Our gait laboratory studies how a push or pull at the hip changes the way people walk on a treadmill. We need a tethered pneumatic hip exoskeleton, worn on both legs; our workshop will build 5 a year and maintain them.

1. Drive each hip in both directions, forward and back, with 21 N m over the whole swing and at up to 200 degrees/s.
2. Run on our air rack: 6.2 bar, 10 mm hoses. The rack regulates and vents each hose. It stands in front of the treadmill, so hoses and leads must leave forward.
3. Let the thigh swing from 15 degrees behind vertical to 40 ahead. Each limit must be adjustable inward by 10 degrees for a given wearer.
4. Leave the leg free to move sideways, 8 degrees in and 25 out. At those limits the frame must take a 200 N sideways push, 260 mm below the hip.
5. If a regulator fails and gives full pressure, nothing may break and the limits must hold.
6. Last one million strides per leg.
7. Fit wearers around 1.74 m and 68 kg; we supply their body shape. The thigh fitting must let out by 40 mm of girth, and the joints must be adjustable to hip height.
8. Weigh no more than 6.8 kg, hoses and leads excluded.
9. With the legs straight, be no wider than 570 mm, hoses and leads excluded, so that the arms can swing. Apart from hoses and leads, nothing may reach lower than 450 mm below the hip joint.
10. Measure hip angle and drive force on each side. The rack's amplifiers supply 5 V and 10 V.
11. Padding must come off without tools for cleaning.
12. Material, bought parts and outside work should stay under 5,000 euro a set, sensors excluded.

# The design

## What the air and the leg ask of the frame

Three load cases size the frame.

- **Stride:** 21 N m at the hip. With the thigh held 236 mm below the joint, that is 21 / 0.236 = 89 N at the cuff, a million times.
- **Air fault:** the drive gives all it can at 6.2 bar.
- **Side push:** 200 N, 260 mm below the hip, which makes 44 N m at the sideways hinge. At the outer limit the drive's pull can add 25, so I size that hinge for 69 N m.

## Where the drive sits

| Option | Sized at the brief's limits | Verdict |
|---|---|---|
| Rotary vane unit on the hip axis | 21 N m / 0.62 MPa = 34 cm³ per radian. An 80 mm body with a 24 mm hub is 47 mm long. With 15 mm end plates outside the hinge, the set is about 580 mm wide. | Too wide at this diameter; at any size it needs a torque sensor |
| Two air muscles a side | They only pull, so one goes in front and one behind, each with its own brackets. Their force fades as they shorten. | More parts and mass |
| One double-acting cylinder ahead of the thigh | One pair of brackets, a stock load cell in line, and ports that face the rack | Chosen |

## Cylinder bore, lever and stroke

Measured along and square to each bar, the upper pin lies 84 mm ahead of the hip and 120 above it; the lower pin lies 88 ahead and 366 below. The lever is 70 mm at full extension and 145 mm at full flexion.

- A 32 mm bore with a 12 mm rod pushes 0.62 × 804 = 499 N and pulls 0.62 × 691 = 429 N.
- The weakest point is a pull at full extension: 429 × 0.070 = 30 N m. With the leg also swung 30 degrees out, the lever falls to 67 mm, which leaves 28.7 N m.
- A 25 mm bore with the same rod would pull 234 N there and give 16 N m, which is too little.
- The fault case is 499 × 0.1453 = 72.5 N m, taken as 73.
- At 200 degrees/s the rod moves at 3.49 × 0.145 = 0.51 m/s.

Over both whole ranges, even with a stop's tip pressed in by 1.5 degrees, the pins are 358 to 500 mm apart. The 150 mm stroke allows 353 to 503 mm, so the hinge's stops end every move before the piston does.

## Two hinges, and thrust that does not push the leg sideways

The flexion hinge is a stainless head on a 12 mm pin. Its bronze bush is 8 mm long. Between the stops, cylinder and cuff together load it with at most 499 + 309 = 808 N, or 808 / 96 = 8.4 MPa. On the flexion stop, a fault puts up to 2.5 + 0.43 = 2.9 kN on it, or 30 MPa. Two thrust washers take the tilt.

The sideways hinge lies 38 mm lower: a knuckle in a fork, on an 8 mm pin. That pin and the centres of both rod ends lie in one plane, 21 mm outboard of the upper bar's inner face. With the leg straight the thrust therefore has no sideways lever. At 10 degrees out about 19 mm of lever returns, or 298 N × 19 mm = 6 N m, which the wearer feels.

The cylinder follows on spherical rod ends that tilt 30 degrees. The upper one needs 27 at full flexion and abduction.

## Stops set to the wearer

A finger on the hinge head meets two M10 × 1.25 screws with polyurethane tips, 29.5 mm from the axis. One turn is 1.25 / 29.5 rad = 2.4 degrees. The front screw sets the limit behind. At 35 mm long it goes 35 + 0.9 - 27 = 8.9 mm in before its end is flush with its nut: 8.9 / 29.5 rad = 17 degrees, where 15 are needed. A 30 mm screw would give under 8.

In the fault case the worst is a pull at full flexion, 429 × 0.145 = 62 N m, so the finger takes 62 / 0.0295 = 2.1 kN. Its 8 × 11.5 mm section begins 7.2 mm from there and bends at 2,100 × 7.2 / 123 = 123 MPa, against 600 MPa yield. With a screw right out, the finger lies on the solid block beside it once the tip has given 1.5 degrees. With the screw turned in, the block is out of reach, and an 8.4 mm tip alone would take 2,100 / 55 = 38 MPa and squash far past that. The tip is therefore 4 mm across and sunk into the screw's end, 0.9 mm proud: after at most 0.9 / 29.5 rad = 1.7 degrees the finger lies on steel. It meets the steel's rim at a slant, 25 mm from the axis, with up to 62 / 0.025 = 2.5 kN; the fault test must show what mark that leaves. The further in the screw, the less its tip softens the stop. A guard covers the gap.

The sideways stops are lands on the knuckle, 14 to 19.5 mm from their pin. 69 N m puts 69 / 0.01675 = 4.1 kN on them, or 4,100 / (18 × 5.5) = 41 MPa. The same force bends the 8 mm pin at an estimated 370 MPa, against 600 MPa yield.

## Bars: steel pays for the price, not for the mass

Bar and arm are one laser-cut blank of 9.53 mm plate, bent outward once, with a welded fork. The four bars weigh about 2.1 kg. The same sections in aluminium 7075 would save over 1 kg, but that alloy does not suit welding, so each bar would be milled from a deep block. The price aim decided for steel, which misses the mass target.

The lower arm twists its root at every stride: 298 N × 88 mm = 26 N m in an 18 × 9.53 mm section, or about 66 MPa of shear. A 10 mm radius inside the elbow eases the corner.

## Holding steel on soft plastic

Polypropylene creeps under a clamped screw. Three aluminium sleeves, 18 mm across and 13 mm long, therefore pass through the pelvic shell and its welded doubler, and the M6 screws clamp metal on metal.

The stride's 89 N acts 365 mm below the seat's centre, which makes 32 N m. The end sleeves are 66 mm apart and take 490 N each from that moment, or 490 / (18 × 13) = 2.1 MPa.

## Pieces, materials and processes at 5 sets a year

| Pieces | Material | Process, and what it asks |
|---|---|---|
| Pelvic and cuff shells | Polypropylene, 4 mm | Vacuum-formed over routed forms; no undercuts |
| Rear plate, back support, abdominal plate, cuff links | Polypropylene, 2 to 4 mm | Laser-cut, bent hot; single curvature |
| Liners and pads | Foam, 6 and 8 mm | Cut flat |
| Belts and straps | Webbing; leather tabs | Hot-cut, stitched |
| Bars, fork cheeks | Steel S355 (bars in S355MC) | Laser-cut, bent, welded, painted |
| Anchor plates, clamps | Steel S355 | Laser-cut, zinc plated |
| Hinge bodies | Aluminium 7075-T6 | Milled on both faces, which fixes the end play |
| Hinge heads, knuckles, pins | Stainless 420, bought tempered | Milled or turned; no later hardening |
| Guards | Acetal | Laser-cut |
| Push rods | Steel C45 | Turned |

Moulds for the shells would never pay back at this volume.

## Bought parts, hoses and leads

Cylinders, rod ends, bushes, stop screws, buckles and fittings are bought. A 1 kN load cell, rated at twice the 499 N push, screws onto each piston rod. A two-axis goniometer is taped across each hinge.

Four 10 mm hoses leave the ports forward and outward. The goniometer leads climb the back of the shell to an in-line plug and a clip on the upper arm. Each load cell has its own lead.

## Assembly and service

1. Weld and paint the brackets; build the cuffs on the thigh bars.
2. Pin the knuckle into the head, and the head onto its body; add stops and guard; screw on both bars.
3. Weld, face and drill the shell seats; press in the sleeves.
4. Clamp the shells to the rear plate, then screw on the legs from inside.
5. Fit belts, harness and liners.
6. Bolt in the cylinders, then add sensors and hoses.
7. Set the stops for the wearer before the air is on.

Two M8 bolts free a cylinder. Liners peel off hook-and-loop coins.

## Check against the brief

| Need | Verdict |
|---|---|
| 21 N m both ways | Met: at least 28 N m available, before friction |
| 200 degrees/s | To be tested with the rack's regulators |
| 6.2 bar, 10 mm hoses, leaving forward | Met |
| Swing 15 back, 40 ahead | Met: 20 and 46. The bar gives 15 and 51, and the cuff lies 5 degrees behind it |
| Limits adjustable by 10 degrees | Met: ahead the limit comes in by 29, where 46 - 30 = 16 are needed; behind by 17, from 20 to 3 degrees, where the brief's 15 needs 5 |
| Sideways 8 in, 25 out | Met: 10 and 30 |
| 200 N side push | To be tested: 200 × 0.222 = 44 N m, and at the outer limit up to 25 more from the drive's pull, against 69; the thigh bar reaches an estimated 215 MPa at a countersink, and the flexion hinge's cap screw, which holds the tilt, must be watched too |
| Full-pressure fault | To be tested at 73 N m, above all with the stop screws turned in, where steel catches the finger after at most 0.9 / 29.5 rad = 1.7 degrees |
| One million strides | To be tested: the thigh bar's elbow uses an estimated 0.89 of its fatigue limit |
| Wearers around 1.74 m and 68 kg | To be tested in a fitting; the shells follow the supplied body shape |
| 40 mm of girth | Met: about 50 mm in the link's spare holes |
| Joints set to hip height | Met, by harness buckles |
| 6.8 kg | Missed: estimated 3.0 + 2 × (0.18 + 1.38 + 0.29 + 0.33) = 7.4 kg |
| 570 mm wide | Met: 2 × (195 + 21 + 42) = 516 mm over the port fittings |
| 450 mm below the hip | Missed with the cuff both lowered and let out: 408 mm with the leg straight, 436 swung out, and 436 + 18 × 14 / 20 = 449 swung out with the cuff in its lower holes, 14 mm down. Let out there by 40 mm of girth, the inner shell lies about 20 mm further inboard, and its liner reaches about 38 + √(383² + 168²) = 456. Shell and liner must end about 10 mm higher before release; the model does not have this yet. Holes 20 mm down would add 18 to the 436 and make it 454 even before the cuff is let out |
| Angle and force measured | Met: the goniometers run on the rack's 5 V, the load cells on its 10 V |
| Padding off without tools | Met |
| 5,000 euro | Not costed. Steel bars, formed shells and stock cylinders serve it, but material, bought parts and outside work, with the bars as milled, must be priced and added up before release |

I accept some limits. The range does not reach stairs or sitting. There is no axis for thigh rotation. The flexion hinge has no seals and needs wiping. The pelvic liner dips at the hip, about 8 mm past the head of the lowest seat screw, which a flatter edge would cover only in part; the screw's clearance to the hip must also be checked in a fitting.

## What is to be done next

Mill the bars from 7075 to save the missing 0.6 kg. Their elbows must be sized anew for a million strides, and the milling priced. End the inner cuff shells and their liners about 10 mm higher, to stay within 450 mm below the hip. Neither change is in the model that follows yet, and both hold up its release.

design.py (build123d, millimetres) builds the pieces and their assembly, and ends with product, the parts list, where each made piece names the folder of its shop programs. Its other words: bodies: what moves as one, the first standing still; joins: how the copies of a body hold; joints: a tree, each at 0 in the pose drawn; flexible: thin and springy; stops: copies that meet at the end of a range; loops: pins that close a linkage; cables: drawn only; order: each copy with the way it comes from, and how far; show: about six seconds of the product at work; stands: false if it is held, hung or bolted down; yearly: how many are made in a year; spec: the ratings, loads, sizes and flows of such a product; drives: what moves each axis. Part 1 of 3:

FILE: design.py
"""Tethered pneumatic hip exoskeleton: pelvic band, two two-axis hip hinges, two air cylinders, two thigh cuffs."""

import collections
import functools
import math

from build123d import *


# Frames. Pelvis: x forward, y to the left, z up, origin between the hips.
# Side (hinge, bars, cuff): x forward, y up the bar, z outward, origin on the hip axis at the upper bar's inner face.
# Actuator: z from the upper pin to the lower, x along the pins. Strap: x across the webbing, y along it, z away from the wearer.
# A piece that serves both sides is symmetric about its own YZ plane (the lead clip and the buckles about XZ).

# ---- Pose and ranges
HIP_HEIGHT = 407  # above the lowest edge
HIP_HALF = 195  # mid-plane to the inner face of an upper bar
LEAN = 6  # the upper bars lean forward
POSE = {"right": (4, 0), "left": (35, -3)}  # flexion, abduction
EXTENSION, FLEXION = 9, 57  # from the upper bar, with both stop screws right out: the thigh meets their buffers 20 behind plumb and 46 ahead
ADDUCTION, ABDUCTION = 10, 30
HIP_TORQUE, HIP_SPEED, SUPPLY_BAR = 21, 200, 6.2  # N m as regulated, degrees a second
SIDE_TORQUE = 69  # N m on the abduction stops: 44 from the leg, which pushes 200 N sideways in its cuff, and 25 at most from the cylinder

# ---- Stock
BAR_T = 9.53  # 3/8 in: the cylinder bends the arms the flat way, and the leg's side push the bars
BAR_GRADE = "S355MC to EN 10149-2"
LUG = 4.76  # 3/16 in
GAUGE_11, GAUGE_14 = 3.04, 1.9
WALL = 4  # plastic shells
WALL_OVER = 0.08  # a formed wall may come out this much thicker
WEBBING, SHOULDER_T = 1.5, 2
PLY = WEBBING + 0.05  # from one layer of webbing to the next
M4_CLEAR, M5_CLEAR, M6_CLEAR = 4.5, 5.5, 6.6
M6_SINK = 13.44  # ISO 10642 head
LEAD_IN = 0.4

# ---- Pelvic band. A place on it is (s, z): s runs round its inside from the middle of the back by the right side.
BAND_BACK, BAND_FRONT, BAND_HALF = -104, 146, 165
BAND_REAR_R, BAND_FRONT_R = 105, 120
BAND_LOW, BAND_HIGH = 50, 235
SKIRT_Z, SKIRT_R = 122, 220  # the shell flares out below this height
LIP_Z, LIP_R = 206, 70  # and above this one
SHELL_S = (76, 326)  # its rear and front ends
SHELL_OUTLINE = [(-5, 202, 18), (65, 212, 18), (88, 228, 18), (108, 208, 18), (194, 208, 14), (194, 180, 10), (215, 180, 5), (215, 130, 5), (194, 130, 10), (204, 92, 18),
                 (167, 73, 18), (127, 78, 18), (98, 90, 18), (61, 109, 18), (36, 99, 18), (-5, 84, 18)]  # along its chord, height, radius; the belt hides the tongue in front
BULGE_Y = -105  # the room for the crest of the hip
BULGE_ROWS = [(BAND_LOW, 16, 96, 82), (115, 12, 79, 79), (175, 6, 63, 70), (BAND_HIGH, 0, 42, 62)]  # z, x of the centre, half length, half width
SEAT_Y, SEAT_W, SEAT_L, SEAT_EDGE_R = 129, 34, 92, 6  # the flat that carries the upper bar
SEAT_FOOT = [(-38, 206, -44), (-68, 96, -54), (-40, 50, -44), (46, 50, -44), (52, 110, -48), (40, 176, -48), (6, 206, -44)]  # its facets fan out to these corners, in the side frame
SEAT_SCREWS = [SEAT_Y + 33 * k for k in (-1, 0, 1)]
SEAT_T = 13  # wall and doubler: the doubler is welded in, then faced until both match the sleeves within 0.1, whatever the formed wall
SEAT_SLEEVE_D, SEAT_SLEEVE_PRESS = 18, 0.1
ANCHOR_W, ANCHOR_L = 32, 90
PAD_EDGE_R = 2
REAR_Z, REAR_H, REAR_S, REAR_CORNER = 168, 74, 149, 10
ADJUST_S, ADJUST_PITCH, ADJUST_TRAVEL = (95, 132), 28, 8  # the band's rear length is set in these slots; it flexes to the wearer's width
CLAMP_W, CLAMP_L = 16, 44
STANDOFF_D, STANDOFF_L, STANDOFF_HOLE = 7.1, 8, 7.7  # M5, clinched into the clamp; it reaches through the shell into the slot
SUPPORT_SCREWS = [(side * 34, REAR_Z + up * 21) for side in (-1, 1) for up in (-1, 1)]
SUPPORT_OUTLINE = [(68, 86), (68, 222), (104, 232), (86, 285)]  # half of it
SUPPORT_CORNER = 16
BAND_LINER = 8
PELVIC_LINER_OUTLINE = [(78, 92), (160, 116), (236, 80), (296, 104), (320, 126), (320, 182), (294, 208), (243, 230), (200, 232), (165, 216), (78, 204)]
BACK_PAD_OUTLINE = [(74, 80), (74, 218), (110, 228), (91, 292)]  # half of it
BELT_Z, BELT_S = 155, 310  # each half is wrapped round a steel bar, which two screws draw down on the shell's tongue
BELT_BAR_W, BELT_END, BELT_HOLES = 14, 11, (-14, 14)
BELT_LAP, BELT_TAIL = 368, 368  # s where the stitched end, and the end that is pulled tight, stop
BELLY_Z, BELLY_W, BELLY_H, BELLY_T, BELLY_CORNER, BELLY_SCREW_Y = 186, 176, 112, 3, 20, 70  # it is screwed to the fixed belt, and slides under the other
BELLY_PAD_W, BELLY_PAD_H, BELLY_PAD_T = 324, 116, 6
SHOULDER_W, SHOULDER_Z, SHOULDER_SCREW = 25, 134, (166, 168)  # its width, and its rear end
SHOULDER_WAY = [(-98, -118, 425), (-84, -121, 512), (-42, -132, 563), (10, -137, 575), (68, -130, 545), (114, -112, 475)]
SHOULDER_SLOPE_Z = 530  # the strap lies on a cone whose tip is at this height, beside the shoulder
HARNESS_S, HARNESS_Z, HARNESS_TAIL, HARNESS_LAP = 378, 300, 90, 40  # a strap rises from the belt to a buckle at this height, which sets the hinge to the hip

# ---- Thigh cuff. A place on it is (s, y): s runs round it at the radius CUFF_R from the outside by the front.
CUFF_R = 80
CUFF_TURN = math.tau * CUFF_R
CUFF_ROWS = [(-60, 16, -93, 104), (-430, -17, -76, 56)]  # y, centre x, centre z, half depth of the inside
CUFF_OVAL = 0.85  # width over depth
CUFF_SPLIT = 13  # the long edges of both shells lie this far from the cuff's middle plane
OUTER_OUTLINE = [(-26, -105), (8, -99), (41, -105), (63, -133), (82, -180), (93, -236), (70, -283), (38, -324), (10, -350), (-14, -358), (-42, -349), (-68, -324), (-88, -287), (-96, -237), (-93, -191), (-79, -162), (-62, -142), (-48, -118)]
INNER_OUTLINE = [(20, -179), (52, -163), (86, -166), (100, -215), (89, -280), (64, -339), (36, -378), (4, -394), (-28, -384), (-56, -351), (-82, -305), (-96, -250), (-92, -197), (-60, -181), (-18, -187)]
VENT_AT, VENT_W, VENT_L, VENT_TILT = (36, -246), 22, 66, 14
CUFF_PAD_W, CUFF_PAD_L, CUFF_PAD_SLOPE, CUFF_PAD_DEPTH = 44, 27, 60, 30
CUFF_PADS = [-131 - 40 * k for k in range(3)]
CUFF_PLATE_W, CUFF_PLATE_L = 30, 18  # spreads a screw's pull over its pad
CUFF_DROP = 14  # a second row of holes in the bar takes the cuff this much lower
CUFF_LINER = 6
OUTER_LINER_OUTLINE = [(-124, -156), (-78, -146), (-40, -104), (6, -96), (58, -106), (106, -150), (100, -200), (74, -285), (62, -346), (0, -376), (-60, -352), (-124, -290)]
INNER_LINER_OUTLINE = [(128, -160), (200, -158), (280, -180), (374, -180), (374, -304), (310, -372), (240, -408), (176, -396), (128, -316)]
LINER_CORNER = 18
LINK_S, LINK_Y, LINK_W, LINK_H, LINK_T, LINK_CORNER = -130, -236, 98, 90, 2, 14  # the flexible hinge behind the thigh
LINK_SCREWS = [(LINK_S + side * 34, LINK_Y + up * 21) for side in (1, -1) for up in (-1, 1)]
LINK_PITCH, LINK_STEPS = 25, 2  # spare holes let the inner shell out for a thicker thigh
STRAP_Y = {"upper": -187, "lower": -287}
STRAP_S, LOOP_S = 44, 178  # the screws of a strap on the outer shell, and of its buckle's loop on the inner
STRAP_END, STRAP_FLAT, STRAP_R, STRAP_KNEE = 12.5, 6, 60, 12  # behind the screw, flat ahead of it, round the shell, and into the buckle
TAB_T, TAB_L = 2, 20  # a leather tab doubles the strap under its screw
LOOP_REACH, LOOP_DIP = 22, 15  # from the buckle's bar to the screw, and to where both layers meet
BUCKLE_TILT = {"upper": 29, "lower": 35}  # it lies across the inner shell's edge

# ---- Brackets
UPPER_BAR_W, UPPER_BAR_Y = 22, 38
UPPER_TOP = 186
THIGH_BAR_W, THIGH_BAR_Y = 18, -51
LAP_W, LAP_L, LAP_TAPER = 25, 50, 20  # the thigh bar is wider round its two countersinks
DRIVE_Z = 21  # both cylinder pins and the abduction pin lie in this plane, so the thrust has no lever to swing the leg sideways
UPPER_PIN = (84, 120, DRIVE_Z)
LOWER_PIN = (88, -366, DRIVE_Z)
UPPER_ELBOW_Z, LOWER_ELBOW_Z = 44, 50  # from the middle of its elbow each arm slants forward and inward to its fork
UPPER_BEND_R, LOWER_BEND_R = 9.5, 18  # bar and arm are one blank, bent outward across the grain
CROOK_R = 10  # inside each elbow, where the arm twists its root at every stride
UPPER_CROOK_Z, LOWER_CROOK_Z = 36, 60  # the corner that this radius rounds
LOWER_ELBOW_RUN = 20  # the lower arm's outer edge runs so far straight ahead, round its crook
ARM_W, ARM_CORNER, FORK_GAP = 20, 4.5, 25  # an arm's end is as wide as the gap of its fork
UPPER_CHEEK_W, UPPER_CHEEK_R, UPPER_CHEEK_LAND = 32, 12, 13
LOWER_END = -372  # the underside of the lower arm
LOWER_CHEEK_L, LOWER_CHEEK_H, LOWER_CHEEK_R, LOWER_CHEEK_NOSE, LOWER_CHEEK_LAP = 45, 22, 2.5, 15, 14
PIN_D, PIN_HOLE = 8, 8.2

# ---- Flexion hinge
HEAD_D, HEAD_T = 40, 11.5
RECESS_D, RECESS_DEPTH = 29, 3
JOURNAL_D, JOURNAL_PLAY, SEAT_PRESS = 12, 0.06, 0.045  # with this play the thrust washers take a tilt before the bush's edges
BUSH_D, BUSH_L, BUSH_PRESS = 16, 8, 0.035
THRUST_D, THRUST_T, END_PLAY = 24, 1.5, 0.15
PIN_FLANGE_D, PIN_FLANGE_T = 18, 2
CAP_D, CAP_T, CAP_EDGE = 22, 3.5, 1
FINGER_W, FINGER_L, FINGER_R, HEAD_FILLET = 8, 36, 2, 3.5
HINGE_T, HINGE_FILLET = 8, 4.5  # the body's back, milled on both faces
HINGE_OUTLINE = [(24, 61), (10, 73), (-10, 73), (-24, 61), (-35, 30)]  # its top, between the seats of the two stop nuts
HINGE_SCREWS = (46, 64)
STOP_T, STOP_TOP, STOP_INNER_R, STOP_SWEEP_R = 13.5, 60, 22.5, 37.5  # two blocks stand on the back: they carry the stop screws, and key the bar between them
STOP_R, STOP_Z, STOP_FOOT = 29.5, 6, 16  # along the finger to a screw's axis, that axis above the back, and along the finger to a block's lower end
STOP_SEATS = ((22, 42), (16, 39))  # front and rear: from the finger to the nut's seat, and along the finger to that seat's end
STOP_SCREW_D, STOP_SCREW_L, STOP_KEY = 10, 35, 5  # fine pitch: a turn takes 2.4 degrees off the range, up to 17 of extension and 29 of flexion
BUFFER_D, BUFFER_T, BUFFER_GIVE = 4, 3, 1.5  # polyurethane; when it has given so many degrees, the finger lies on the block
BUFFER_PROUD, BUFFER_ROOM = 0.9, 5  # it stands so far out of a hole in the screw's end, which has room for it when squashed; with the screw turned in, the finger then lies on the steel
CHANNEL_PLAY = 0.2
GUARD_T, GUARD_GAP, GUARD_HOLE_L = 2, 0.5, 9  # it keeps hands from between finger and stops
GUARD_SCREWS = [(24.4, 16.6), (-28, 32.5)]

# ---- Abduction hinge
FORK_DROP, FORK_W, EAR_R = 38, 34, 8
FORK_PIN_PLAY, FORK_PIN_PRESS = 0.04, 0.035  # the pin runs in the bushes, and its last step is tight in one ear
SLOT_FLOOR = 9  # it lies this far above the pin
LAND = (14, 19.5)  # from the pin to both ends of a stop's land: the knuckle's tail meets the head's face, and its heel the slot's floor
SLEEVE_D, SLEEVE_L, SLEEVE_FLANGE_D, SLEEVE_T = 10, 9.5, 15, 1
THIGH_BAR_Z, TANG_T, TANG_END = 5, 9, -93
KNUCKLE_SCREWS = (-60, -86)

# ---- Actuator
EYE_D, EYE_W, BALL_D, BALL_W = 25, 7, 18, 14
MALE_END_L, MALE_END_THREAD = 42, 25
FEMALE_END_L, FEMALE_END_THREAD, FEMALE_END_D, FEMALE_END_AF = 36, 16, 12.5, 14
SPACER_D, SPACER_NECK, SPACER_BORE = 14, 10.4, 8.1
M8_THIN, M10_THIN = 4, 5  # ISO 4035 nuts
BOSS_Z, BOSS_D, BOSS_AF, BOSS_HOLE, FLAT_L = 24, 26, 22, 19, 9  # the rear cap takes the rod end
BARREL_Z, BARREL_L = 29, 203
BORE, STROKE, TUBE_D = 32, 150, 33.6
REAR_CAP_L, SPIGOT_L, PISTON_L = 19, 4, 12
NOSE_D, NOSE_L, GUIDE_D, GUIDE_L = 22, 7, 16, 10
ROD_D, ROD_THREAD_D, ROD_PITCH, ROD_THREAD_L, ROD_PROUD, ROD_AF = 12, 10, 1.25, 13, 1, 10
ROD_SEAL_D, CUP_L, CUP_ROOT_D, CUP_FLARE = 18, 4, 24, 0.8
PORT_D, PORT_PITCH, PORT_L, PORT_SEAT, PORT_SPOT_D, PASSAGE_D = 9.73, 0.907, 5, 15.4, 12, 5  # G1/8
GALLERY_R = 8  # the rear port's passage runs beside the rod end's thread
PORT_INSET, PORT_TURN = 10, 45  # from the chamber's ends; from straight ahead, outward
WRAP_T, WRAP_NOTCH, WRAP_GAP = 4, 8, 0.6
FITTING_D, FITTING_L, FITTING_AF, FITTING_HEX_L, COLLAR_D, COLLAR_L = 23, 32, 14, 8, 17, 4
HOSE_D, HOSE_BORE, HOSE_DEPTH = 10, 6.5, 18
CELL_W, CELL_H, CELL_T, CELL_STUD_L = 40, 24, 16, 8
PUSH_ROD_D, PUSH_ROD_L, PUSH_ROD_AF, PUSH_ROD_STUD_L, PUSH_ROD_FREE = 12.7, 41, 11, 20, 3  # 1/2 in bar

# ---- Sensors and small parts
SENSOR_W, SENSOR_T, SENSOR_L, SENSOR_Y = 20, 11, 60, 38
SLIDER_W, SLIDER_L, SLIDER_Y = 18, 78, -66
PLUG_D, PLUG_L, PLUG_TAIL_D, PLUG_TAIL_L = 19, 30, 14, 16
SOCKET_D, SOCKET_L = 8, 34
TRUSS_D, TRUSS_T = 10, 2  # M4 truss heads
NUT_D, NUT_L, NUT_HOLE, NUT_HEAD_D, NUT_HEAD_T = 6, 6, 6.2, 12, 1.2  # M4 sleeve nuts; their flat heads lie under the liners
PATCH_D, PATCH_T, PATCH_HOOKS = 22, 2, 0.8  # each nut clamps a coin of hook tape, whose ring of loop tape is stuck to the liner
Buckle = collections.namedtuple("Buckle", "web width height length socket slot bar wall ring eye loop")  # eye: from its end to the middle of its loop
BELT_BUCKLE = Buckle(50, 57, 10, 78, 51, 4.6, 5, 1.8, 9, 2.5, 3.5)
STRAP_BUCKLE = Buckle(25, 31, 8, 49, 31, 3.5, 3.2, 1.4, 6, 1, 3.1)
WASHER_D, WASHER_T = 15, 2  # DIN 7349, to bridge a slot; its screw takes 1 N m, which the plastic bears
CLIP_D, CLIP_W, CLIP_T, CLIP_BEND, CLIP_HOLE, CLIP_REACH, CLIP_END = 4, 10, 1.2, 1, 4.4, 10, 15  # nylon P-clip
CLIP_GRIP, CLIP_HOLE_L = 2.6, 12  # over both of its legs; the depth of its screw's hole

# ---- Leads and hoses, as for the right side: points, or (point, direction). The in-line plugs hang on their leads.
SENSOR_PLUG_WAYS = [((-30, -187, 103), (-60, -167, 118)), ((-21, -200, 104), (-48, -186, 87))]  # one for each of the goniometer's axes
SIGNAL_PLUG_WAY = ((62, -195, 221), (92, -208, 200))
WAIST_WAY = [((-92, -140, 158), (-1, 1.5, 2)), ((-112, -106, 200), (0, 0.2, 1)), ((-80, -152, 248), (1, -1, 0)), ((18, -184, 250), (1, -0.1, -0.3))]
SECOND_WAY = [((-72, -166, 104), (-0.5, 0.6, 1)), *[((x - 3, y - 3, z + 2), heading) for (x, y, z), heading in WAIST_WAY]]  # beside the first
TRUNK_WAY = [((28, 40, 60), (0, 0.15, 1)), ((30, 62, 230), (0, 0.1, 1)), ((30, 84, 380), (0, 0.2, 1)), ((30, 140, 540), (0, 0.6, 1))]  # down the cylinder, in its frame
CELL_WAYS = {"right": [((122, -245, -290), (0, 0, -1)), ((150, -245, -410), (0.8, 0, -1)), ((290, -245, -520), (1, 0, -0.5))],
             "left": [((300, -235, -200), (0.3, 0, -1)), ((380, -235, -420), (0.6, 0, -1))]}
HOSE_WAYS = {"right": [[((220, -362, 50), (1, -0.7, -0.3)), ((400, -450, -56), (1, -0.3, -0.9))], [((215, -360, -125), (1, -0.7, -0.6)), ((360, -430, -300), (0.7, -0.2, -1))]],
             "left": [[((260, -350, 90), (1, -0.4, -0.3)), ((450, -370, -110), (0.5, 0, -1))], [((300, -340, -70), (1, -0.4, -0.5)), ((420, -355, -300), (0.3, 0, -1))]]}

# ---- Sizes that follow
HEAD_Z = THRUST_T
HEAD_FACE = HEAD_Z + HEAD_T
FORK_PIN = (0, -FORK_DROP, DRIVE_Z)
SLOT_W = THIGH_BAR_W + 2 * SLEEVE_T + END_PLAY
SEAT_Z = -WALL - WALL_OVER  # the inner face of the shell's flat
CUFF_PAD_Z = THIGH_BAR_Z + SEAT_Z  # and of the cuff's pads
JOURNAL_L = 2 * THRUST_T + HEAD_T - RECESS_DEPTH + END_PLAY
CHAMBER_Z = BARREL_Z + REAR_CAP_L
CHAMBER_END = CHAMBER_Z + STROKE + PISTON_L
BARREL_END = BARREL_Z + BARREL_L
GUIDE_Z = BARREL_END + NOSE_L - GUIDE_L
PORTS = (CHAMBER_Z - PORT_INSET, CHAMBER_END + PORT_INSET)
ROD_L = BARREL_END + NOSE_L + ROD_PROUD - CHAMBER_Z  # back of the piston to the rod's shoulder
PUSH_ROD_Z = -FEMALE_END_L - M8_THIN - PUSH_ROD_FREE - PUSH_ROD_L  # these three from the lower pin
CELL_Z = PUSH_ROD_Z - CELL_H
CELL_HOLE = CELL_STUD_L + 0.7
PISTON_Z = CELL_Z - M10_THIN - ROD_L
REAR_FLAT, FRONT_FLAT = BAND_HALF - BAND_REAR_R, BAND_HALF - BAND_FRONT_R
SIDE_FLAT = BAND_FRONT - BAND_BACK - BAND_REAR_R - BAND_FRONT_R
BAND_LEGS = [(REAR_FLAT, 0), (BAND_REAR_R * math.pi / 2, BAND_REAR_R), (SIDE_FLAT, 0), (BAND_FRONT_R * math.pi / 2, BAND_FRONT_R), (FRONT_FLAT, 0)]  # length, radius
FRONT_S = sum(length for length, _ in BAND_LEGS)
UP = (Align.CENTER, Align.CENTER, Align.MIN)
DOWN = (Align.CENTER, Align.CENTER, Align.MAX)


# ---------------------------------------------------------------- the wearer's forms
def on_band(s, z, off=0):
    """The plane that touches the band at (s, z), off outside it; its z looks outward."""
    if s < 0 or s > FRONT_S:
        other = on_band(-s if s < 0 else 2 * FRONT_S - s, z, off)
        return Plane(twin(other.location))
    point, along = Vector(BAND_BACK, 0, z), Vector(0, -1, 0)
    for length, radius in BAND_LEGS:
        run = min(s, length)
        if radius:
            inward, turn = along.rotate(Axis.Z, 90) * radius, math.degrees(run / radius)
            point, along = point + inward - inward.rotate(Axis.Z, turn), along.rotate(Axis.Z, turn)
        else:
            point += along * run
        s -= run
    return Plane(point, along, along.rotate(Axis.Z, -90)).offset(off)


def on_cuff(s, y, off=0):
    """The plane that touches the cuff's elliptic cone at (s, y), off outside it."""
    sin, cos = math.sin(s / CUFF_R), math.cos(s / CUFF_R)
    top, foot = (Vector(x + half * sin, level, z + CUFF_OVAL * half * cos) for level, x, z, half in CUFF_ROWS)
    along = Vector(cos, 0, -CUFF_OVAL * sin)
    return Plane(top + (foot - top) * ((y - top.Y) / (foot.Y - top.Y)), along, along.cross(top - foot)).offset(off)


def on_barrel(s, z, off=0):
    """The plane that touches the cylinder's tube, s round from the side opposite its ports."""
    out = Vector(0, -1, 0).rotate(Axis.Z, math.degrees(2 * s / TUBE_D))
    return Plane(out * TUBE_D / 2 + Vector(0, 0, z), out.rotate(Axis.Z, 90), out).offset(off)


def twin(place):
    """The place on the left side that answers to one on the right."""
    plane = Plane(place)
    origin, x_dir, z_dir = (Vector(v.X, -v.Y, v.Z) for v in (plane.origin, plane.x_dir, plane.z_dir))
    return Plane(origin, -x_dir, z_dir).location


def band_core(off):
    """What the band's surface encloses, moved outward by off."""
    with BuildPart() as core:
        with BuildSketch(Plane.XY.offset(-off)) as plan:
            with Locations((BAND_BACK - off, 0)):
                Rectangle(BAND_FRONT - BAND_BACK + 2 * off, 2 * (BAND_HALF + off), align=(Align.MIN, Align.CENTER))
            fillet(plan.vertices().group_by(Axis.X)[-1], BAND_FRONT_R + off)
            fillet(plan.vertices().group_by(Axis.X)[0], BAND_REAR_R + off)
        extrude(amount=2 * BAND_HIGH)
    return core.part


def cuff_core(off):
    """What the cuff's surface encloses, moved outward by off."""
    turn = [CUFF_TURN * (0.75 + k / 48) for k in range(48)]
    levels = (CUFF_ROWS[0][0] - off, CUFF_ROWS[1][0] + off)  # an inner core stands out of an outer one
    rims = [Wire([Edge.make_spline([on_cuff(s, y - off * on_cuff(s, y).z_dir.Y, off).origin for s in turn], periodic=True, parameters=list(range(49)))]) for y in levels]
    return Solid.make_loft(rims, ruled=True)


def barrel_core(off):
    return Solid.make_cylinder(TUBE_D / 2 + off, 2 * BARREL_END, Plane((0, 0, 0), (0, 1, 0), (0, 0, 1)))


def wrapped(outline, surface, core, off, thickness):
    """A sheet of that outline laid round a form; its edges stay square to it."""
    pieces = core(off + thickness) - core(off)
    face = outline.face()
    for wire in (face.outer_wire(), *face.inner_wires()):
        walls = []
        for edge in wire.edges():
            steps = max(4, round(edge.length / 4))
            spots = [edge @ (k / steps) for k in range(steps + 1)]
            rails = [Edge.make_spline([surface(p.X, p.Y, level).origin for p in spots], parameters=list(range(steps + 1))) for level in (off - 1, off + thickness + 1)]
            walls.append(Face.make_surface_from_curves(*rails))
        pieces = pieces.solid().split(Shell(walls), keep=Keep.ALL)
        middle = surface(*tuple(face.center())[:2], off + thickness / 2).origin
        pieces = next(piece for piece in pieces if piece.is_inside(middle))
    return pieces


def rounded(corners, radius):
    """A sketch through these corners, each of them rounded."""
    with BuildSketch() as outline:
        with BuildLine():
            FilletPolyline(*corners, radius=radius, close=True)
        make_face()
    return outline.sketch


def whole(half):
    """The corners of a symmetric outline, from those of its right half."""
    return [*half, *[(-x, y) for x, y in reversed(half)]]


def pad(width, length, slope, depth, off):
    """A raised seat with its top on z = 0 and sloping sides, grown by off."""
    grow, spread = off * math.tan(math.radians(slope / 2)), depth / math.tan(math.radians(slope))
    with BuildPart() as seat:
        for z, more in ((off, grow), (off - depth, grow + spread)):
            with BuildSketch(Plane.XY.offset(z)):
                RectangleRounded(width + 2 * more, length + 2 * more, 4 + more)
        loft(ruled=True)
        fillet(seat.faces().sort_by(Axis.Z)[-1].edges(), PAD_EDGE_R + off)
    return seat.part


def pierce(places, diameter):
    """Holes through a wall, square to it, as a list of tools, one for each place."""
    return [place * Solid.make_cylinder(diameter / 2, 4 * WALL, Plane.XY.offset(-1.5 * WALL)) for place in places]


def left_hand(shape):
    with BuildPart() as other:
        add(mirror(shape, about=Plane.YZ, mode=Mode.PRIVATE))
    return other.part


def bearing(surface, s, level):
    """Where a sleeve nut's flat head draws its patch against a hollow shell, and how far that is from the wall."""
    plane = surface(s, level)
    rim = plane.to_local_coords(surface(s + NUT_HEAD_D / 2, level).origin)
    sag = -rim.Z * (NUT_HEAD_D / 2 / rim.X) ** 2
    return plane.offset(-sag), sag


# ---------------------------------------------------------------- webbing
# A strap's middle line runs in its YZ plane round pulleys (centre, radius). A right turn has a negative radius, and the ends have none.
def legs(pulleys):
    """The line's stretches as (start, heading, length, turn)."""
    found = []
    for (here, radius), (there, next_radius) in zip(pulleys, pulleys[1:]):
        run = math.sqrt(max(0, (there - here).length ** 2 - (next_radius - radius) ** 2))
        angle = math.atan2((there - here).Y, (there - here).X) - math.atan2(next_radius - radius, run)
        if radius:
            turn = math.copysign(math.copysign(1, radius) * (angle - last) % math.tau, radius)
            found.append((here + polar(radius, last - math.pi / 2), polar(1, last), radius * turn, turn))
        if run > 0.01:
            found.append((here + polar(radius, angle - math.pi / 2), polar(1, angle), run, 0))
        last = angle
    return found


def polar(length, angle):
    return Vector(math.cos(angle), math.sin(angle)) * length


def seen(frame, place, along=0, out=0):
    """A point beside that place, in the YZ plane of a strap's frame."""
    point = (frame.inverse() * place.location * Pos(along, 0, out)).position
    return Vector(point.Y, point.Z)


def webbing(pulleys, width, holes=(), thickness=WEBBING, round_end=False):
    point, heading = legs(pulleys)[0][:2]
    with BuildPart() as strap:
        with BuildSketch(Plane.YZ):
            with BuildLine():
                for *_, length, turn in legs(pulleys):
                    edge = JernArc(point, heading, length / abs(turn), math.degrees(turn)) if turn else Line(point, point + heading * length)
                    point, heading = edge @ 1, edge % 1
            trace(line_width=thickness)
        extrude(amount=width / 2, both=True)
        if round_end:  # about the screw at y = 0
            with BuildSketch():
                Rectangle(2 * width, width, align=(Align.CENTER, Align.MAX))
                Circle(width / 2, mode=Mode.SUBTRACT)
            extrude(amount=2 * WALL, mode=Mode.SUBTRACT)
        for hole in pierce(holes, NUT_HOLE):
            add(hole, mode=Mode.SUBTRACT)
    return strap.part


def lock_bar(buckle):
    """From the plug's end to its inner bar."""
    return 1.5 * buckle.bar + buckle.slot


def bar_span(buckle):
    return buckle.length - buckle.eye - lock_bar(buckle)


def lock(buckle, bar, heading):
    """Round the plug's inner bar and out under its outer bar, which pinches the tail as long as the strap pulls."""
    loop = buckle.loop + WEBBING / 2
    return [(bar, loop), (bar - heading * (2 * loop - PLY), PLY - loop)]


def buckle_place(buckle, bar, heading):
    """A buckle in its strap's frame, with the plug's inner bar at that point and the socket ahead."""
    plane = Plane((0, bar.X, bar.Y), (1, 0, 0), (0, -heading.Y, heading.X))
    return plane.location * Pos(0, buckle.length - buckle.socket - lock_bar(buckle), -buckle.height / 2)


LOOP_MID = STRAP_BUCKLE.loop + WEBBING / 2
AHEAD = Vector(1, 0)


def loop_pulleys(length, between):
    """Folded round a socket's bar at y = 0, with so much room between its layers."""
    under, over = WEBBING / 2, 1.5 * WEBBING + between
    return [(Vector(length, under), 0), (Vector(0, under + LOOP_MID), -LOOP_MID), (Vector(LOOP_DIP, over + LOOP_MID), LOOP_MID), (Vector(length, over), 0)]


# ---------------------------------------------------------------- pelvis
SIDE = Rot(0, LEAN, 0) * Plane.XZ.offset(HIP_HALF).location
SHELL_ENDS = [on_band(s, 0).origin for s in SHELL_S]
SHELL_FRAME = Plane(SHELL_ENDS[0], SHELL_ENDS[1] - SHELL_ENDS[0], (SHELL_ENDS[1] - SHELL_ENDS[0]).rotate(Axis.Z, -90)).location  # the shell is formed along this z
CLAMP_HOLES = (-ADJUST_PITCH / 2, ADJUST_PITCH / 2)
ADJUST_SCREWS = [(s, REAR_Z + up) for s in ADJUST_S for up in CLAMP_HOLES]
BELT_SCREWS = [(BELT_S, BELT_Z + up) for up in BELT_HOLES]
BELLY_SCREWS = [(FRONT_S - BELLY_SCREW_Y, BELT_Z + up) for up in BELT_HOLES]
SHELL_HOLES = [(SHELL_FRAME.inverse() * place, d) for place, d in (
    *[(SIDE * Pos(0, y, SEAT_Z), SEAT_SLEEVE_D) for y in SEAT_SCREWS],
    *[(on_band(*at).location, STANDOFF_HOLE) for at in ADJUST_SCREWS],
    *[(on_band(*at).location, NUT_HOLE) for at in (SHOULDER_SCREW, *BELT_SCREWS)])]


def seat_form(off):
    """The upper bar's flat, on facets that fan out into the shell with rounded creases; grown by off."""
    flat = [(x * SEAT_W / 2, SEAT_Y + y * SEAT_L / 2, SEAT_Z - SEAT_EDGE_R) for x in (-1, 1) for y in (-1, 1)]
    with BuildPart() as seat:
        ConvexPolyhedron([*flat, *SEAT_FOOT])
        offset(amount=SEAT_EDGE_R + off)
    return seat.part


def shell_form(off):
    """The right half of the pelvis with skirt, lip, bulge and the bar's seat, grown by off."""
    depth, seat = BAND_REAR_R - 5 - off / 2, seat_form(off)
    skirt, lip = math.degrees(math.asin((SKIRT_Z - BAND_LOW + 4 - off) / (SKIRT_R - off))), math.degrees(math.asin((BAND_HIGH - LIP_Z + 4 - off) / (LIP_R - off)))
    with BuildPart() as form:
        with BuildSketch(Plane((BAND_BACK, 0, 0), (-1, 0, 0), (0, 1, 0))):
            with BuildLine():
                below = JernArc((off, SKIRT_Z), (0, -1), SKIRT_R - off, skirt)
                above = JernArc((off, LIP_Z), (0, 1), LIP_R - off, -lip)
                Line(below @ 0, above @ 0)
                Polyline(below @ 1, (-depth, (below @ 1).Y), (-depth, (above @ 1).Y), above @ 1)
            make_face()
        with BuildLine() as waist:
            FilletPolyline((BAND_BACK, 0), (BAND_BACK, -BAND_HALF), (BAND_FRONT, -BAND_HALF), (BAND_FRONT, 0), radius=(BAND_REAR_R, BAND_FRONT_R))
        sweep(path=waist.line)
        for z, x, a, b in BULGE_ROWS:
            with BuildSketch(Plane.XY.offset(z)):
                with Locations((x, BULGE_Y)):
                    Ellipse(b + off, a + off, rotation=90)
        loft()
        add(SIDE * seat)
    return SHELL_FRAME.inverse() * form.part


def shell_outline():
    with BuildSketch() as outline:
        Polygon(*[corner[:2] for corner in reversed(SHELL_OUTLINE)], align=None)
        for x, y, radius in SHELL_OUTLINE:
            fillet(outline.vertices().sort_by_distance((x, y))[0], radius)
    return outline.sketch


@functools.cache
def make_pelvic_shell_right():
    outside, inside, outline = shell_form(WALL), shell_form(0), shell_outline()
    with BuildPart() as shell:
        extrude(outline, amount=BAND_HALF, dir=(0, 0, 1))
        add(outside, mode=Mode.INTERSECT)
        add(inside, mode=Mode.SUBTRACT)
        for place, diameter in SHELL_HOLES:
            add(pierce([place], diameter), mode=Mode.SUBTRACT)
    return shell.part


def make_pelvic_shell_left():
    return left_hand(make_pelvic_shell_right())


def band_sheet(outline, off, thickness, holes=()):
    blank = wrapped(outline, on_band, band_core, off, thickness)
    with BuildPart() as sheet:
        add(blank)
        for hole in pierce([on_band(*at, off) for at in holes], NUT_HOLE):
            add(hole, mode=Mode.SUBTRACT)
    return sheet.part


def make_rear_plate():
    with BuildSketch() as outline:
        with Locations((0, REAR_Z)):
            RectangleRounded(2 * REAR_S, REAR_H, REAR_CORNER)
        with Locations(*whole(ADJUST_SCREWS)):
            SlotCenterToCenter(2 * ADJUST_TRAVEL, STANDOFF_HOLE, mode=Mode.SUBTRACT)
    return band_sheet(outline.sketch, WALL, WALL, SUPPORT_SCREWS)


def make_back_support():
    return band_sheet(rounded(whole(SUPPORT_OUTLINE), SUPPORT_CORNER), 0, WALL, SUPPORT_SCREWS)


def make_back_pad():
    return band_sheet(rounded(whole(BACK_PAD_OUTLINE), SUPPORT_CORNER), -BAND_LINER, BAND_LINER)


@functools.cache
def make_pelvic_liner_right():
    return band_sheet(rounded(PELVIC_LINER_OUTLINE, LINER_CORNER), -BAND_LINER, BAND_LINER)


def make_pelvic_liner_left():
    return left_hand(make_pelvic_liner_right())


def belly_outline(width, height):
    with BuildSketch() as outline:
        with Locations((FRONT_S, BELLY_Z)):
            RectangleRounded(width, height, BELLY_CORNER)
    return outline.sketch


def make_abdominal_plate():
    return band_sheet(belly_outline(BELLY_W, BELLY_H), -WEBBING - BELLY_T, BELLY_T, BELLY_SCREWS)


def make_abdominal_pad():
    return band_sheet(belly_outline(BELLY_PAD_W, BELLY_PAD_H), -WEBBING - BELLY_T - BELLY_PAD_T, BELLY_PAD_T)


BELT_FRAME = Plane((0, 0, BELT_Z), (0, 0, -1), (1, 0, 0)).location
BELT_ANCHOR = on_band(BELT_S, BELT_Z, WALL)
BELLY_CENTRE, BELT_R = Vector(-FRONT_FLAT, BAND_FRONT - BAND_FRONT_R), BAND_FRONT_R - WEBBING / 2
BELT_HOLE_PLACES = [BELT_FRAME.inverse() * on_band(*at, WALL).location for at in BELT_SCREWS]
BELLY_HOLE_PLACES = [BELT_FRAME.inverse() * on_band(*at).location for at in BELLY_SCREWS]


def belt_run():
    """From under its bar, round it, and down onto the belly."""
    fold = (GAUGE_11 + WEBBING) / 2
    spot = lambda along, out=WEBBING / 2 + fold: seen(BELT_FRAME, BELT_ANCHOR, along, out)
    return [(spot(BELT_END, WEBBING / 2), 0), (spot(-BELT_BAR_W / 2), -fold), (spot(BELT_BAR_W / 2), -fold), (BELLY_CENTRE, -BELT_R)]


def belt_return(end):
    """Back along the belt's outside."""
    return [(BELLY_CENTRE, BELT_R + PLY), (seen(BELT_FRAME, on_band(end, BELT_Z, PLY - WEBBING / 2)), 0)]


def fixed_belt_pulleys():
    """Round the socket's bar and back onto itself, where it is stitched."""
    bar, loop = Vector(BELT_BUCKLE.eye - BELT_BUCKLE.length / 2, BAND_FRONT + BELT_BUCKLE.loop), BELT_BUCKLE.loop + WEBBING / 2
    dip = seen(BELT_FRAME, on_band(FRONT_S + bar.X - LOOP_DIP, BELT_Z, PLY - WEBBING / 2 + loop))
    return [*belt_run(), (bar, loop), (dip, -loop), *belt_return(BELT_LAP)]


BELT_LOCK = Vector(lock_bar(BELT_BUCKLE) - BELT_BUCKLE.length / 2, BAND_FRONT + BELT_BUCKLE.loop)


def adjusting_belt_pulleys():
    return [*belt_run(), *lock(BELT_BUCKLE, BELT_LOCK, AHEAD), *belt_return(BELT_TAIL)]


def make_fixed_belt():
    return webbing(fixed_belt_pulleys(), BELT_BUCKLE.web, [*BELT_HOLE_PLACES, *BELLY_HOLE_PLACES])


def make_adjusting_belt():
    return webbing(adjusting_belt_pulleys(), BELT_BUCKLE.web, BELT_HOLE_PLACES)


HARNESS_FRAME = on_band(HARNESS_S, 0, -2 * WEBBING).location  # on the belt's inside; y is the height
HARNESS_LOCK = Vector(HARNESS_Z, WEBBING / 2 + LOOP_MID)
SHOULDER_LOOP_Z = HARNESS_Z + bar_span(STRAP_BUCKLE)
SHOULDER_END_Z = SHOULDER_LOOP_Z + LOOP_DIP


def harness_pulleys():
    return [(Vector(BELT_Z - BELT_BUCKLE.web / 2, WEBBING / 2), 0), *lock(STRAP_BUCKLE, HARNESS_LOCK, AHEAD), (Vector(HARNESS_Z - HARNESS_TAIL, WEBBING / 2 + PLY), 0)]


def make_harness_strap():
    return webbing(harness_pulleys(), STRAP_BUCKLE.web)


def shoulder_loop_pulleys():
    return loop_pulleys(LOOP_DIP + HARNESS_LAP, SHOULDER_T)


def make_shoulder_loop():
    return webbing(shoulder_loop_pulleys(), STRAP_BUCKLE.web)


@functools.cache
def shoulder_cone():
    """The middle line of the right shoulder strap's underside, and the tip of the cone that it lies on."""
    rear, front, rise = on_band(SHOULDER_SCREW[0], 0, WALL), on_band(HARNESS_S, 0, -WEBBING), Vector(0, 0, 1)
    tip = front.intersect(Axis(rear.origin, rear.x_dir)) + rise * SHOULDER_SLOPE_Z
    over = Edge.make_spline([rear.origin + rise * LIP_Z, *SHOULDER_WAY, front.origin + rise * (SHOULDER_END_Z + HARNESS_LAP)], [rise, -rise], scale=False)
    return Wire([Edge.make_line(rear.origin + rise * (SHOULDER_Z - 2 * SHOULDER_W), over @ 0), over, Edge.make_line(over @ 1, front.origin + rise * (SHOULDER_END_Z - SHOULDER_W))]), tip


def on_shoulder(share):
    """The plane that touches the strap so far along it; its x lies on the cone."""
    line, tip = shoulder_cone()
    point = line @ share
    return Plane(point, tip - point, (tip - point).cross(line % share))


@functools.cache
def make_shoulder_strap_right():
    line, sections = shoulder_cone()[0], []
    for share in (k / 70 for k in range(71)):
        plane = on_shoulder(share)
        half = SHOULDER_W / 2 / plane.x_dir.cross(line % share).length
        sections.append(plane * Face(Wire.make_polygon([(-half, 0, 0), (half, 0, 0), (half, 0, SHOULDER_T), (-half, 0, SHOULDER_T)])))
    with BuildPart() as strap:
        loft(sections)
        with Locations((BAND_BACK, 0, SHOULDER_Z), (BAND_FRONT, 0, SHOULDER_END_Z)):  # square ends
            Box(BAND_HALF, 4 * BAND_HALF, BAND_HIGH, align=DOWN, mode=Mode.SUBTRACT)
        add(pierce([on_band(*SHOULDER_SCREW, WALL)], NUT_HOLE), mode=Mode.SUBTRACT)
    return strap.part


def make_shoulder_strap_left():
    return left_hand(make_shoulder_strap_right())


def clamp_strip(width, length, thickness, holes, diameter):
    with BuildPart() as strip:
        with BuildSketch():
            RectangleRounded(width, length, 3)
            with Locations(*[(0, y) for y in holes]):
                Circle(diameter / 2, mode=Mode.SUBTRACT)
        extrude(amount=-thickness)
    return strip.part


SEAT_HOLES = [y - SEAT_Y for y in SEAT_SCREWS]


def make_seat_doubler():
    return clamp_strip(SEAT_W, SEAT_L, SEAT_T + SEAT_Z, SEAT_HOLES, SEAT_SLEEVE_D)


def make_anchor_plate():
    return clamp_strip(ANCHOR_W, ANCHOR_L, GAUGE_11, SEAT_HOLES, M6_CLEAR)


def make_seat_sleeve():
    rim = SEAT_SLEEVE_D + SEAT_SLEEVE_PRESS
    return turned([(M6_CLEAR, -SEAT_T), (rim - 2 * LEAD_IN, -SEAT_T), (rim, 2 * LEAD_IN - SEAT_T), (rim, 0), (M6_CLEAR, 0)])


def make_width_clamp():
    return clamp_strip(CLAMP_W, CLAMP_L, GAUGE_14, CLAMP_HOLES, STANDOFF_D)


def make_belt_bar():
    return clamp_strip(BELT_BAR_W, BELT_BUCKLE.web, GAUGE_11, BELT_HOLES, M4_CLEAR)


# ---------------------------------------------------------------- thigh cuff
CUFF_AXIS = Axis(Edge.make_line(*[(0, y, z) for y, _, z, _ in CUFF_ROWS]))
CUFF_MIDDLE = Plane(Plane.XZ.intersect(CUFF_AXIS), (1, 0, 0), CUFF_AXIS.direction.cross(Vector(1, 0, 0))).location
OUTER_FRAME = CUFF_MIDDLE * Pos(0, 0, CUFF_SPLIT)  # each shell is formed along the z of its frame
INNER_FRAME = CUFF_MIDDLE * Rot(0, 180, 0) * Pos(0, 0, CUFF_SPLIT)


def strap_frame(level):
    """At the strap's screw on the outer shell. Its x lies on both shells, so that the webbing runs straight round the tapered cuff."""
    here, there = (on_cuff(s, STRAP_Y[level], WALL) for s in (STRAP_S, LOOP_S))
    return Plane(here.origin, there.z_dir.cross(here.z_dir), here.z_dir)


def loop_screw(level):
    """Where the strap's line meets the inner shell."""
    frame, (top, foot) = strap_frame(level), (on_cuff(LOOP_S, row[0], WALL).origin for row in CUFF_ROWS)
    point = Plane(frame.origin, z_dir=frame.x_dir).intersect(Axis(top, foot - top))
    return LOOP_S, (point - on_cuff(LOOP_S, 0).z_dir * WALL).Y


def loop_frame(level):
    screw = on_cuff(*loop_screw(level), WALL)
    return Plane(screw.origin, strap_frame(level).x_dir, screw.z_dir).location * Pos(0, -LOOP_REACH)


STRAP_SCREWS, LOOP_SCREWS = [(STRAP_S, y) for y in STRAP_Y.values()], [loop_screw(level) for level in STRAP_Y]
OUTER_HOLES = [(OUTER_FRAME.inverse() * place, d) for place, d in (
    *[(Pos(0, y, CUFF_PAD_Z), M5_CLEAR) for y in CUFF_PADS],
    *[(on_cuff(*at).location, NUT_HOLE) for at in (*LINK_SCREWS[:2], *STRAP_SCREWS)])]
INNER_HOLES = [(INNER_FRAME.inverse() * on_cuff(*at).location, NUT_HOLE) for at in (*LINK_SCREWS[2:], *LOOP_SCREWS)]
LINK_HOLES = [*LINK_SCREWS, *[(s - k * LINK_PITCH, y) for k in range(1, LINK_STEPS + 1) for s, y in LINK_SCREWS[2:]]]


def outer_form(off):
    """The outside of the thigh with the bar's three pads, grown by off."""
    cone, boss = cuff_core(off), pad(CUFF_PAD_W, CUFF_PAD_L, CUFF_PAD_SLOPE, CUFF_PAD_DEPTH, off)
    with BuildPart() as form:
        add(cone)
        for y in CUFF_PADS:
            add(Pos(0, y, CUFF_PAD_Z) * boss)
    return OUTER_FRAME.inverse() * form.part


def inner_form(off):
    return INNER_FRAME.inverse() * cuff_core(off)


def outer_outline():
    with BuildSketch() as outline:
        with BuildLine():
            Spline(*OUTER_OUTLINE, periodic=True)
        make_face()
    return outline.sketch


def inner_outline():
    with BuildSketch() as outline:
        with BuildLine():
            Spline(*[(-x, y) for x, y in INNER_OUTLINE], periodic=True)
        make_face()
        with Locations((-VENT_AT[0], VENT_AT[1])):
            SlotOverall(VENT_L, VENT_W, rotation=90 + VENT_TILT, mode=Mode.SUBTRACT)
    return outline.sketch


def cuff_shell(form, outline, holes):
    outside, inside = form(WALL), form(0)
    with BuildPart() as shell:
        extrude(outline, amount=2 * CUFF_R, dir=(0, 0, 1))
        add(outside, mode=Mode.INTERSECT)
        add(inside, mode=Mode.SUBTRACT)
        for place, diameter in holes:
            add(pierce([place], diameter), mode=Mode.SUBTRACT)
    return shell.part


@functools.cache
def make_outer_cuff_right():
    return cuff_shell(outer_form, outer_outline(), OUTER_HOLES)


def make_outer_cuff_left():
    return left_hand(make_outer_cuff_right())


@functools.cache
def make_inner_cuff_right():
    return cuff_shell(inner_form, inner_outline(), INNER_HOLES)


def make_inner_cuff_left():
    return left_hand(make_inner_cuff_right())


def cuff_sheet(outline, off, thickness, holes=()):
    blank = wrapped(outline, on_cuff, cuff_core, off, thickness)
    with BuildPart() as sheet:
        add(blank)
        for at in holes:
            add(pierce([on_cuff(*at, off)], NUT_HOLE), mode=Mode.SUBTRACT)
    return sheet.part


@functools.cache
def make_outer_liner_right():
    return cuff_sheet(rounded(OUTER_LINER_OUTLINE, LINER_CORNER), -CUFF_LINER, CUFF_LINER)


def make_outer_liner_left():
    return left_hand(make_outer_liner_right())


@functools.cache
def make_inner_liner_right():
    return cuff_sheet(rounded(INNER_LINER_OUTLINE, LINER_CORNER), -CUFF_LINER, CUFF_LINER)


def make_inner_liner_left():
    return left_hand(make_inner_liner_right())


@functools.cache
def make_cuff_link_right():
    with BuildSketch() as outline:
        with Locations((LINK_S + LINK_W / 2, LINK_Y)):
            RectangleRounded(LINK_W + LINK_STEPS * LINK_PITCH, LINK_H, LINK_CORNER, align=(Align.MAX, Align.CENTER))
    return cuff_sheet(outline.sketch, WALL, LINK_T, LINK_HOLES)


def make_cuff_link_left():
    return left_hand(make_cuff_link_right())


def strap_lock(level):
    """The inner bar of a cuff buckle's plug in the strap's frame, and the way from there to the socket."""
    loop = Plane(strap_frame(level).location.inverse() * loop_frame(level))
    bar, heading = loop.origin + loop.z_dir * (WEBBING / 2 + LOOP_MID), loop.y_dir.rotate(Axis.X, BUCKLE_TILT[level])
    bar -= heading * bar_span(STRAP_BUCKLE)
    return Vector(bar.Y, bar.Z), Vector(heading.Y, heading.Z)


SHELL_CENTRE = Vector(STRAP_FLAT, -STRAP_R)

def strap_pulleys(level):
    """From its screw round the outer shell and through the plug's lock; the tail lies back on it."""
    bar, heading = strap_lock(level)
    knee = bar - heading * (lock_bar(STRAP_BUCKLE) + WEBBING) - heading.rotate(Axis.Z, 90) * (LOOP_MID + STRAP_KNEE)
    lift = TAB_T + WEBBING / 2
    return [(Vector(-STRAP_END, lift), 0), (SHELL_CENTRE, -STRAP_R - lift), (knee, -STRAP_KNEE), *lock(STRAP_BUCKLE, bar, heading),
            (knee, STRAP_KNEE + PLY), (SHELL_CENTRE, STRAP_R + lift + PLY), (SHELL_CENTRE + polar(STRAP_R + lift + PLY, math.radians(86)), 0)]


def make_upper_strap():
    return webbing(strap_pulleys("upper"), STRAP_BUCKLE.web, [Pos()], round_end=True)


def make_lower_strap():
    return webbing(strap_pulleys("lower"), STRAP_BUCKLE.web, [Pos()], round_end=True)


def tab_pulleys():
    radius = STRAP_R + TAB_T / 2
    return [(Vector(-STRAP_END, TAB_T / 2), 0), (SHELL_CENTRE, -radius), (SHELL_CENTRE + polar(radius, math.pi / 2 - TAB_L / radius), 0)]


def make_strap_tab():
    return webbing(tab_pulleys(), STRAP_BUCKLE.web, [Pos()], TAB_T, round_end=True)


def strap_loop_pulleys():
    return loop_pulleys(LOOP_REACH + STRAP_END, PLY - WEBBING)


def make_strap_loop():
    return webbing(strap_loop_pulleys(), STRAP_BUCKLE.web, [Pos(0, LOOP_REACH)])


def make_cuff_plate():
    return clamp_strip(CUFF_PLATE_W, CUFF_PLATE_L, GAUGE_11, [0], M5_CLEAR)


# ---------------------------------------------------------------- brackets
Bar = collections.namedtuple("Bar", "width inside free_end bent_end radius elbow crook ahead reach lap")  # inside: z of the face toward the wearer; ahead: the outer edge's straight run; reach: x of the arm's end; lap: its length in the fork
UPPER_BAR = Bar(UPPER_BAR_W, 0, UPPER_BAR_Y, UPPER_TOP, UPPER_BEND_R, UPPER_ELBOW_Z, UPPER_CROOK_Z, 0, UPPER_PIN[0] + UPPER_CHEEK_W / 2, UPPER_CHEEK_W)
THIGH_BAR = Bar(THIGH_BAR_W, THIGH_BAR_Z, THIGH_BAR_Y, LOWER_END, LOWER_BEND_R, LOWER_ELBOW_Z, LOWER_CROOK_Z, LOWER_ELBOW_RUN, LOWER_PIN[0] + LOWER_CHEEK_NOSE - LOWER_CHEEK_L + LOWER_CHEEK_LAP, LOWER_CHEEK_LAP)
UPPER_BAR_HOLES = (*HINGE_SCREWS, *SEAT_SCREWS)
CUFF_HOLES = [y - drop for y in CUFF_PADS for drop in (0, CUFF_DROP)]
CLIP_SEAT = Plane((UPPER_BAR.reach, UPPER_TOP - BAR_T / 2, UPPER_PIN[2]), (0, -1, 0), (1, 0, 0)).location  # on the upper arm's end face


def bar_outline(bar):
    """The straight part, up to the bend."""
    run = bar.bent_end - bar.free_end
    with BuildSketch() as outline:
        with Locations((0, (bar.free_end + bar.bent_end - math.copysign(BAR_T + bar.radius, run)) / 2)):
            Rectangle(bar.width, abs(run) - BAR_T - bar.radius)
        if bar is THIGH_BAR:
            Polygon(*whole([(bar.width / 2, bar.free_end - LAP_L - LAP_TAPER), (LAP_W / 2, bar.free_end - LAP_L), (LAP_W / 2, bar.free_end)]), align=None)
        fillet(outline.vertices().filter_by(lambda v: abs(v.Y - bar.free_end) < 1), 2)
    return outline.sketch


def arm_outline(bar):
    """The flat elbow beyond the bend: it runs outward (y here) and turns forward (x)."""
    root, outer, half = bar.inside + BAR_T + bar.radius, bar.elbow + ARM_W / 2, bar.width / 2
    neck, near, far = bar.reach - bar.lap - ARM_CORNER, DRIVE_Z - FORK_GAP / 2, DRIVE_Z + FORK_GAP / 2
    with BuildSketch() as outline:
        Polygon((-half, root), (half, root), (half, bar.crook), (neck, near), (bar.reach, near), (bar.reach, far), (neck, far), (half + bar.ahead, outer), (-half, outer), align=None)
        fillet(outline.vertices().filter_by(lambda v: v.X < bar.reach - 1 and abs(v.X - half) + abs(v.Y - bar.crook) > 0.01 and abs(v.Y - root) > 0.01), ARM_CORNER)
        fillet(outline.vertices().sort_by_distance((half, bar.crook))[0], CROOK_R)
    return outline.sketch


def side_bar(bar):
    sense, straight, elbow = math.copysign(1, bar.bent_end), bar_outline(bar), arm_outline(bar)
    with BuildPart() as piece:
        extrude(Pos(0, 0, bar.inside) * straight, amount=BAR_T, dir=(0, 0, 1))
        revolve(piece.faces().sort_by(Axis((0, 0, 0), (0, sense, 0)))[-1], Axis((0, bar.bent_end - sense * (BAR_T + bar.radius), bar.inside + BAR_T + bar.radius), (sense, 0, 0)), 90)
        extrude(Plane.XZ.offset(-bar.bent_end) * elbow, amount=BAR_T, dir=(0, -sense, 0))
    return piece.part


@functools.cache
def make_upper_bar_right():
    blank = side_bar(UPPER_BAR)
    with BuildPart() as bar:
        add(blank)
        with Locations(*[(0, y, BAR_T) for y in UPPER_BAR_HOLES]):
            Hole(6 / 2, BAR_T)  # M6
        with Locations(CLIP_SEAT):
            Hole(4 / 2, CLIP_HOLE_L)  # M4
    return bar.part


def make_upper_bar_left():
    return left_hand(make_upper_bar_right())


@functools.cache
def make_thigh_bar_right():
    blank = side_bar(THIGH_BAR)
    with BuildPart() as bar:
        add(blank)
        with Locations(*[(0, y, THIGH_BAR_Z + BAR_T) for y in KNUCKLE_SCREWS]):
            CounterSinkHole(M6_CLEAR / 2, M6_SINK / 2, BAR_T, 90)
        with Locations(*[(0, y, THIGH_BAR_Z + BAR_T) for y in CUFF_HOLES]):
            Hole(5 / 2, BAR_T)  # M5
    return bar.part


def make_thigh_bar_left():
    return left_hand(make_thigh_bar_right())


def make_upper_cheek():
    height = UPPER_TOP - UPPER_PIN[1]
    with BuildPart() as cheek:
        with BuildSketch():
            with BuildLine():
                Polyline((-UPPER_CHEEK_R, 0), (-UPPER_CHEEK_W / 2, height - UPPER_CHEEK_LAND), (-UPPER_CHEEK_W / 2, height), (UPPER_CHEEK_W / 2, height), (UPPER_CHEEK_W / 2, height - UPPER_CHEEK_LAND), (UPPER_CHEEK_R, 0))
                CenterArc((0, 0), UPPER_CHEEK_R, 180, 180)
            make_face()
            Circle(PIN_HOLE / 2, mode=Mode.SUBTRACT)
        extrude(amount=LUG / 2, both=True)
    return cheek.part


def make_lower_cheek():
    with BuildPart() as cheek:
        with BuildSketch(Plane.YZ):
            with Locations((LOWER_CHEEK_NOSE, 0)):
                RectangleRounded(LOWER_CHEEK_L, LOWER_CHEEK_H, LOWER_CHEEK_R, align=(Align.MAX, Align.CENTER))
            Circle(PIN_HOLE / 2, mode=Mode.SUBTRACT)
        extrude(amount=LUG / 2, both=True)
    return cheek.part


# ---------------------------------------------------------------- hip hinge
STOP_ANGLES = ((1, -EXTENSION), (-1, FLEXION))  # front and rear: the finger's flank that meets the stop, and where
STOPS = [Rot(0, 0, angle) * Pos(flank * FINGER_W / 2, STOP_R, STOP_Z) * Rot(0, flank * 90, 0) for flank, angle in STOP_ANGLES]  # on a buffer's face; z runs out along its screw
STOP_NUTS = [place * Pos(0, 0, seat) for place, (seat, _) in zip(STOPS, STOP_SEATS)]


def off_finger(stop, across, along, further=0):
    """A point so far off the finger's flank and along it, with the finger at that stop or some degrees further."""
    flank, angle = STOP_ANGLES[stop]
    return Vector(flank * (FINGER_W / 2 + across), along).rotate(Axis.Z, angle - flank * further)


def hinge_outline():
    """A round foot, and a flank square to each stop screw."""
    (front, front_end), (rear, rear_end) = STOP_SEATS
    corner, rear_foot = off_finger(0, front, STOP_FOOT), off_finger(1, rear, 0)
    front_foot = (corner.normalized() * HEAD_D / 2).rotate(Axis.Z, -math.degrees(math.acos(HEAD_D / 2 / corner.length)))
    with BuildSketch() as outline:
        with BuildLine():
            Polyline(front_foot, corner, off_finger(0, front, front_end), *HINGE_OUTLINE, off_finger(1, rear, rear_end), rear_foot)
            ThreePointArc(rear_foot, (0, -HEAD_D / 2), front_foot)
        make_face()
        fillet(outline.vertices().filter_by(lambda v: math.hypot(v.X, v.Y) > STOP_INNER_R), HINGE_FILLET)
    return outline.sketch


def hinge_crown(inner, top):
    """What lies of the body round the head's upper side, from that radius up to that height."""
    body = hinge_outline()
    with BuildSketch() as crown:
        with Locations(*[Rot(0, 0, angle) * Pos(0, STOP_FOOT) for _, angle in STOP_ANGLES]):
            Rectangle(3 * HEAD_D, 2 * HEAD_D, align=(Align.CENTER, Align.MIN))
        add(body, mode=Mode.INTERSECT)
        with Locations((0, top)):
            Rectangle(3 * HEAD_D, 2 * HEAD_D, align=(Align.CENTER, Align.MIN), mode=Mode.SUBTRACT)
        Circle(inner, mode=Mode.SUBTRACT)
    return crown.sketch
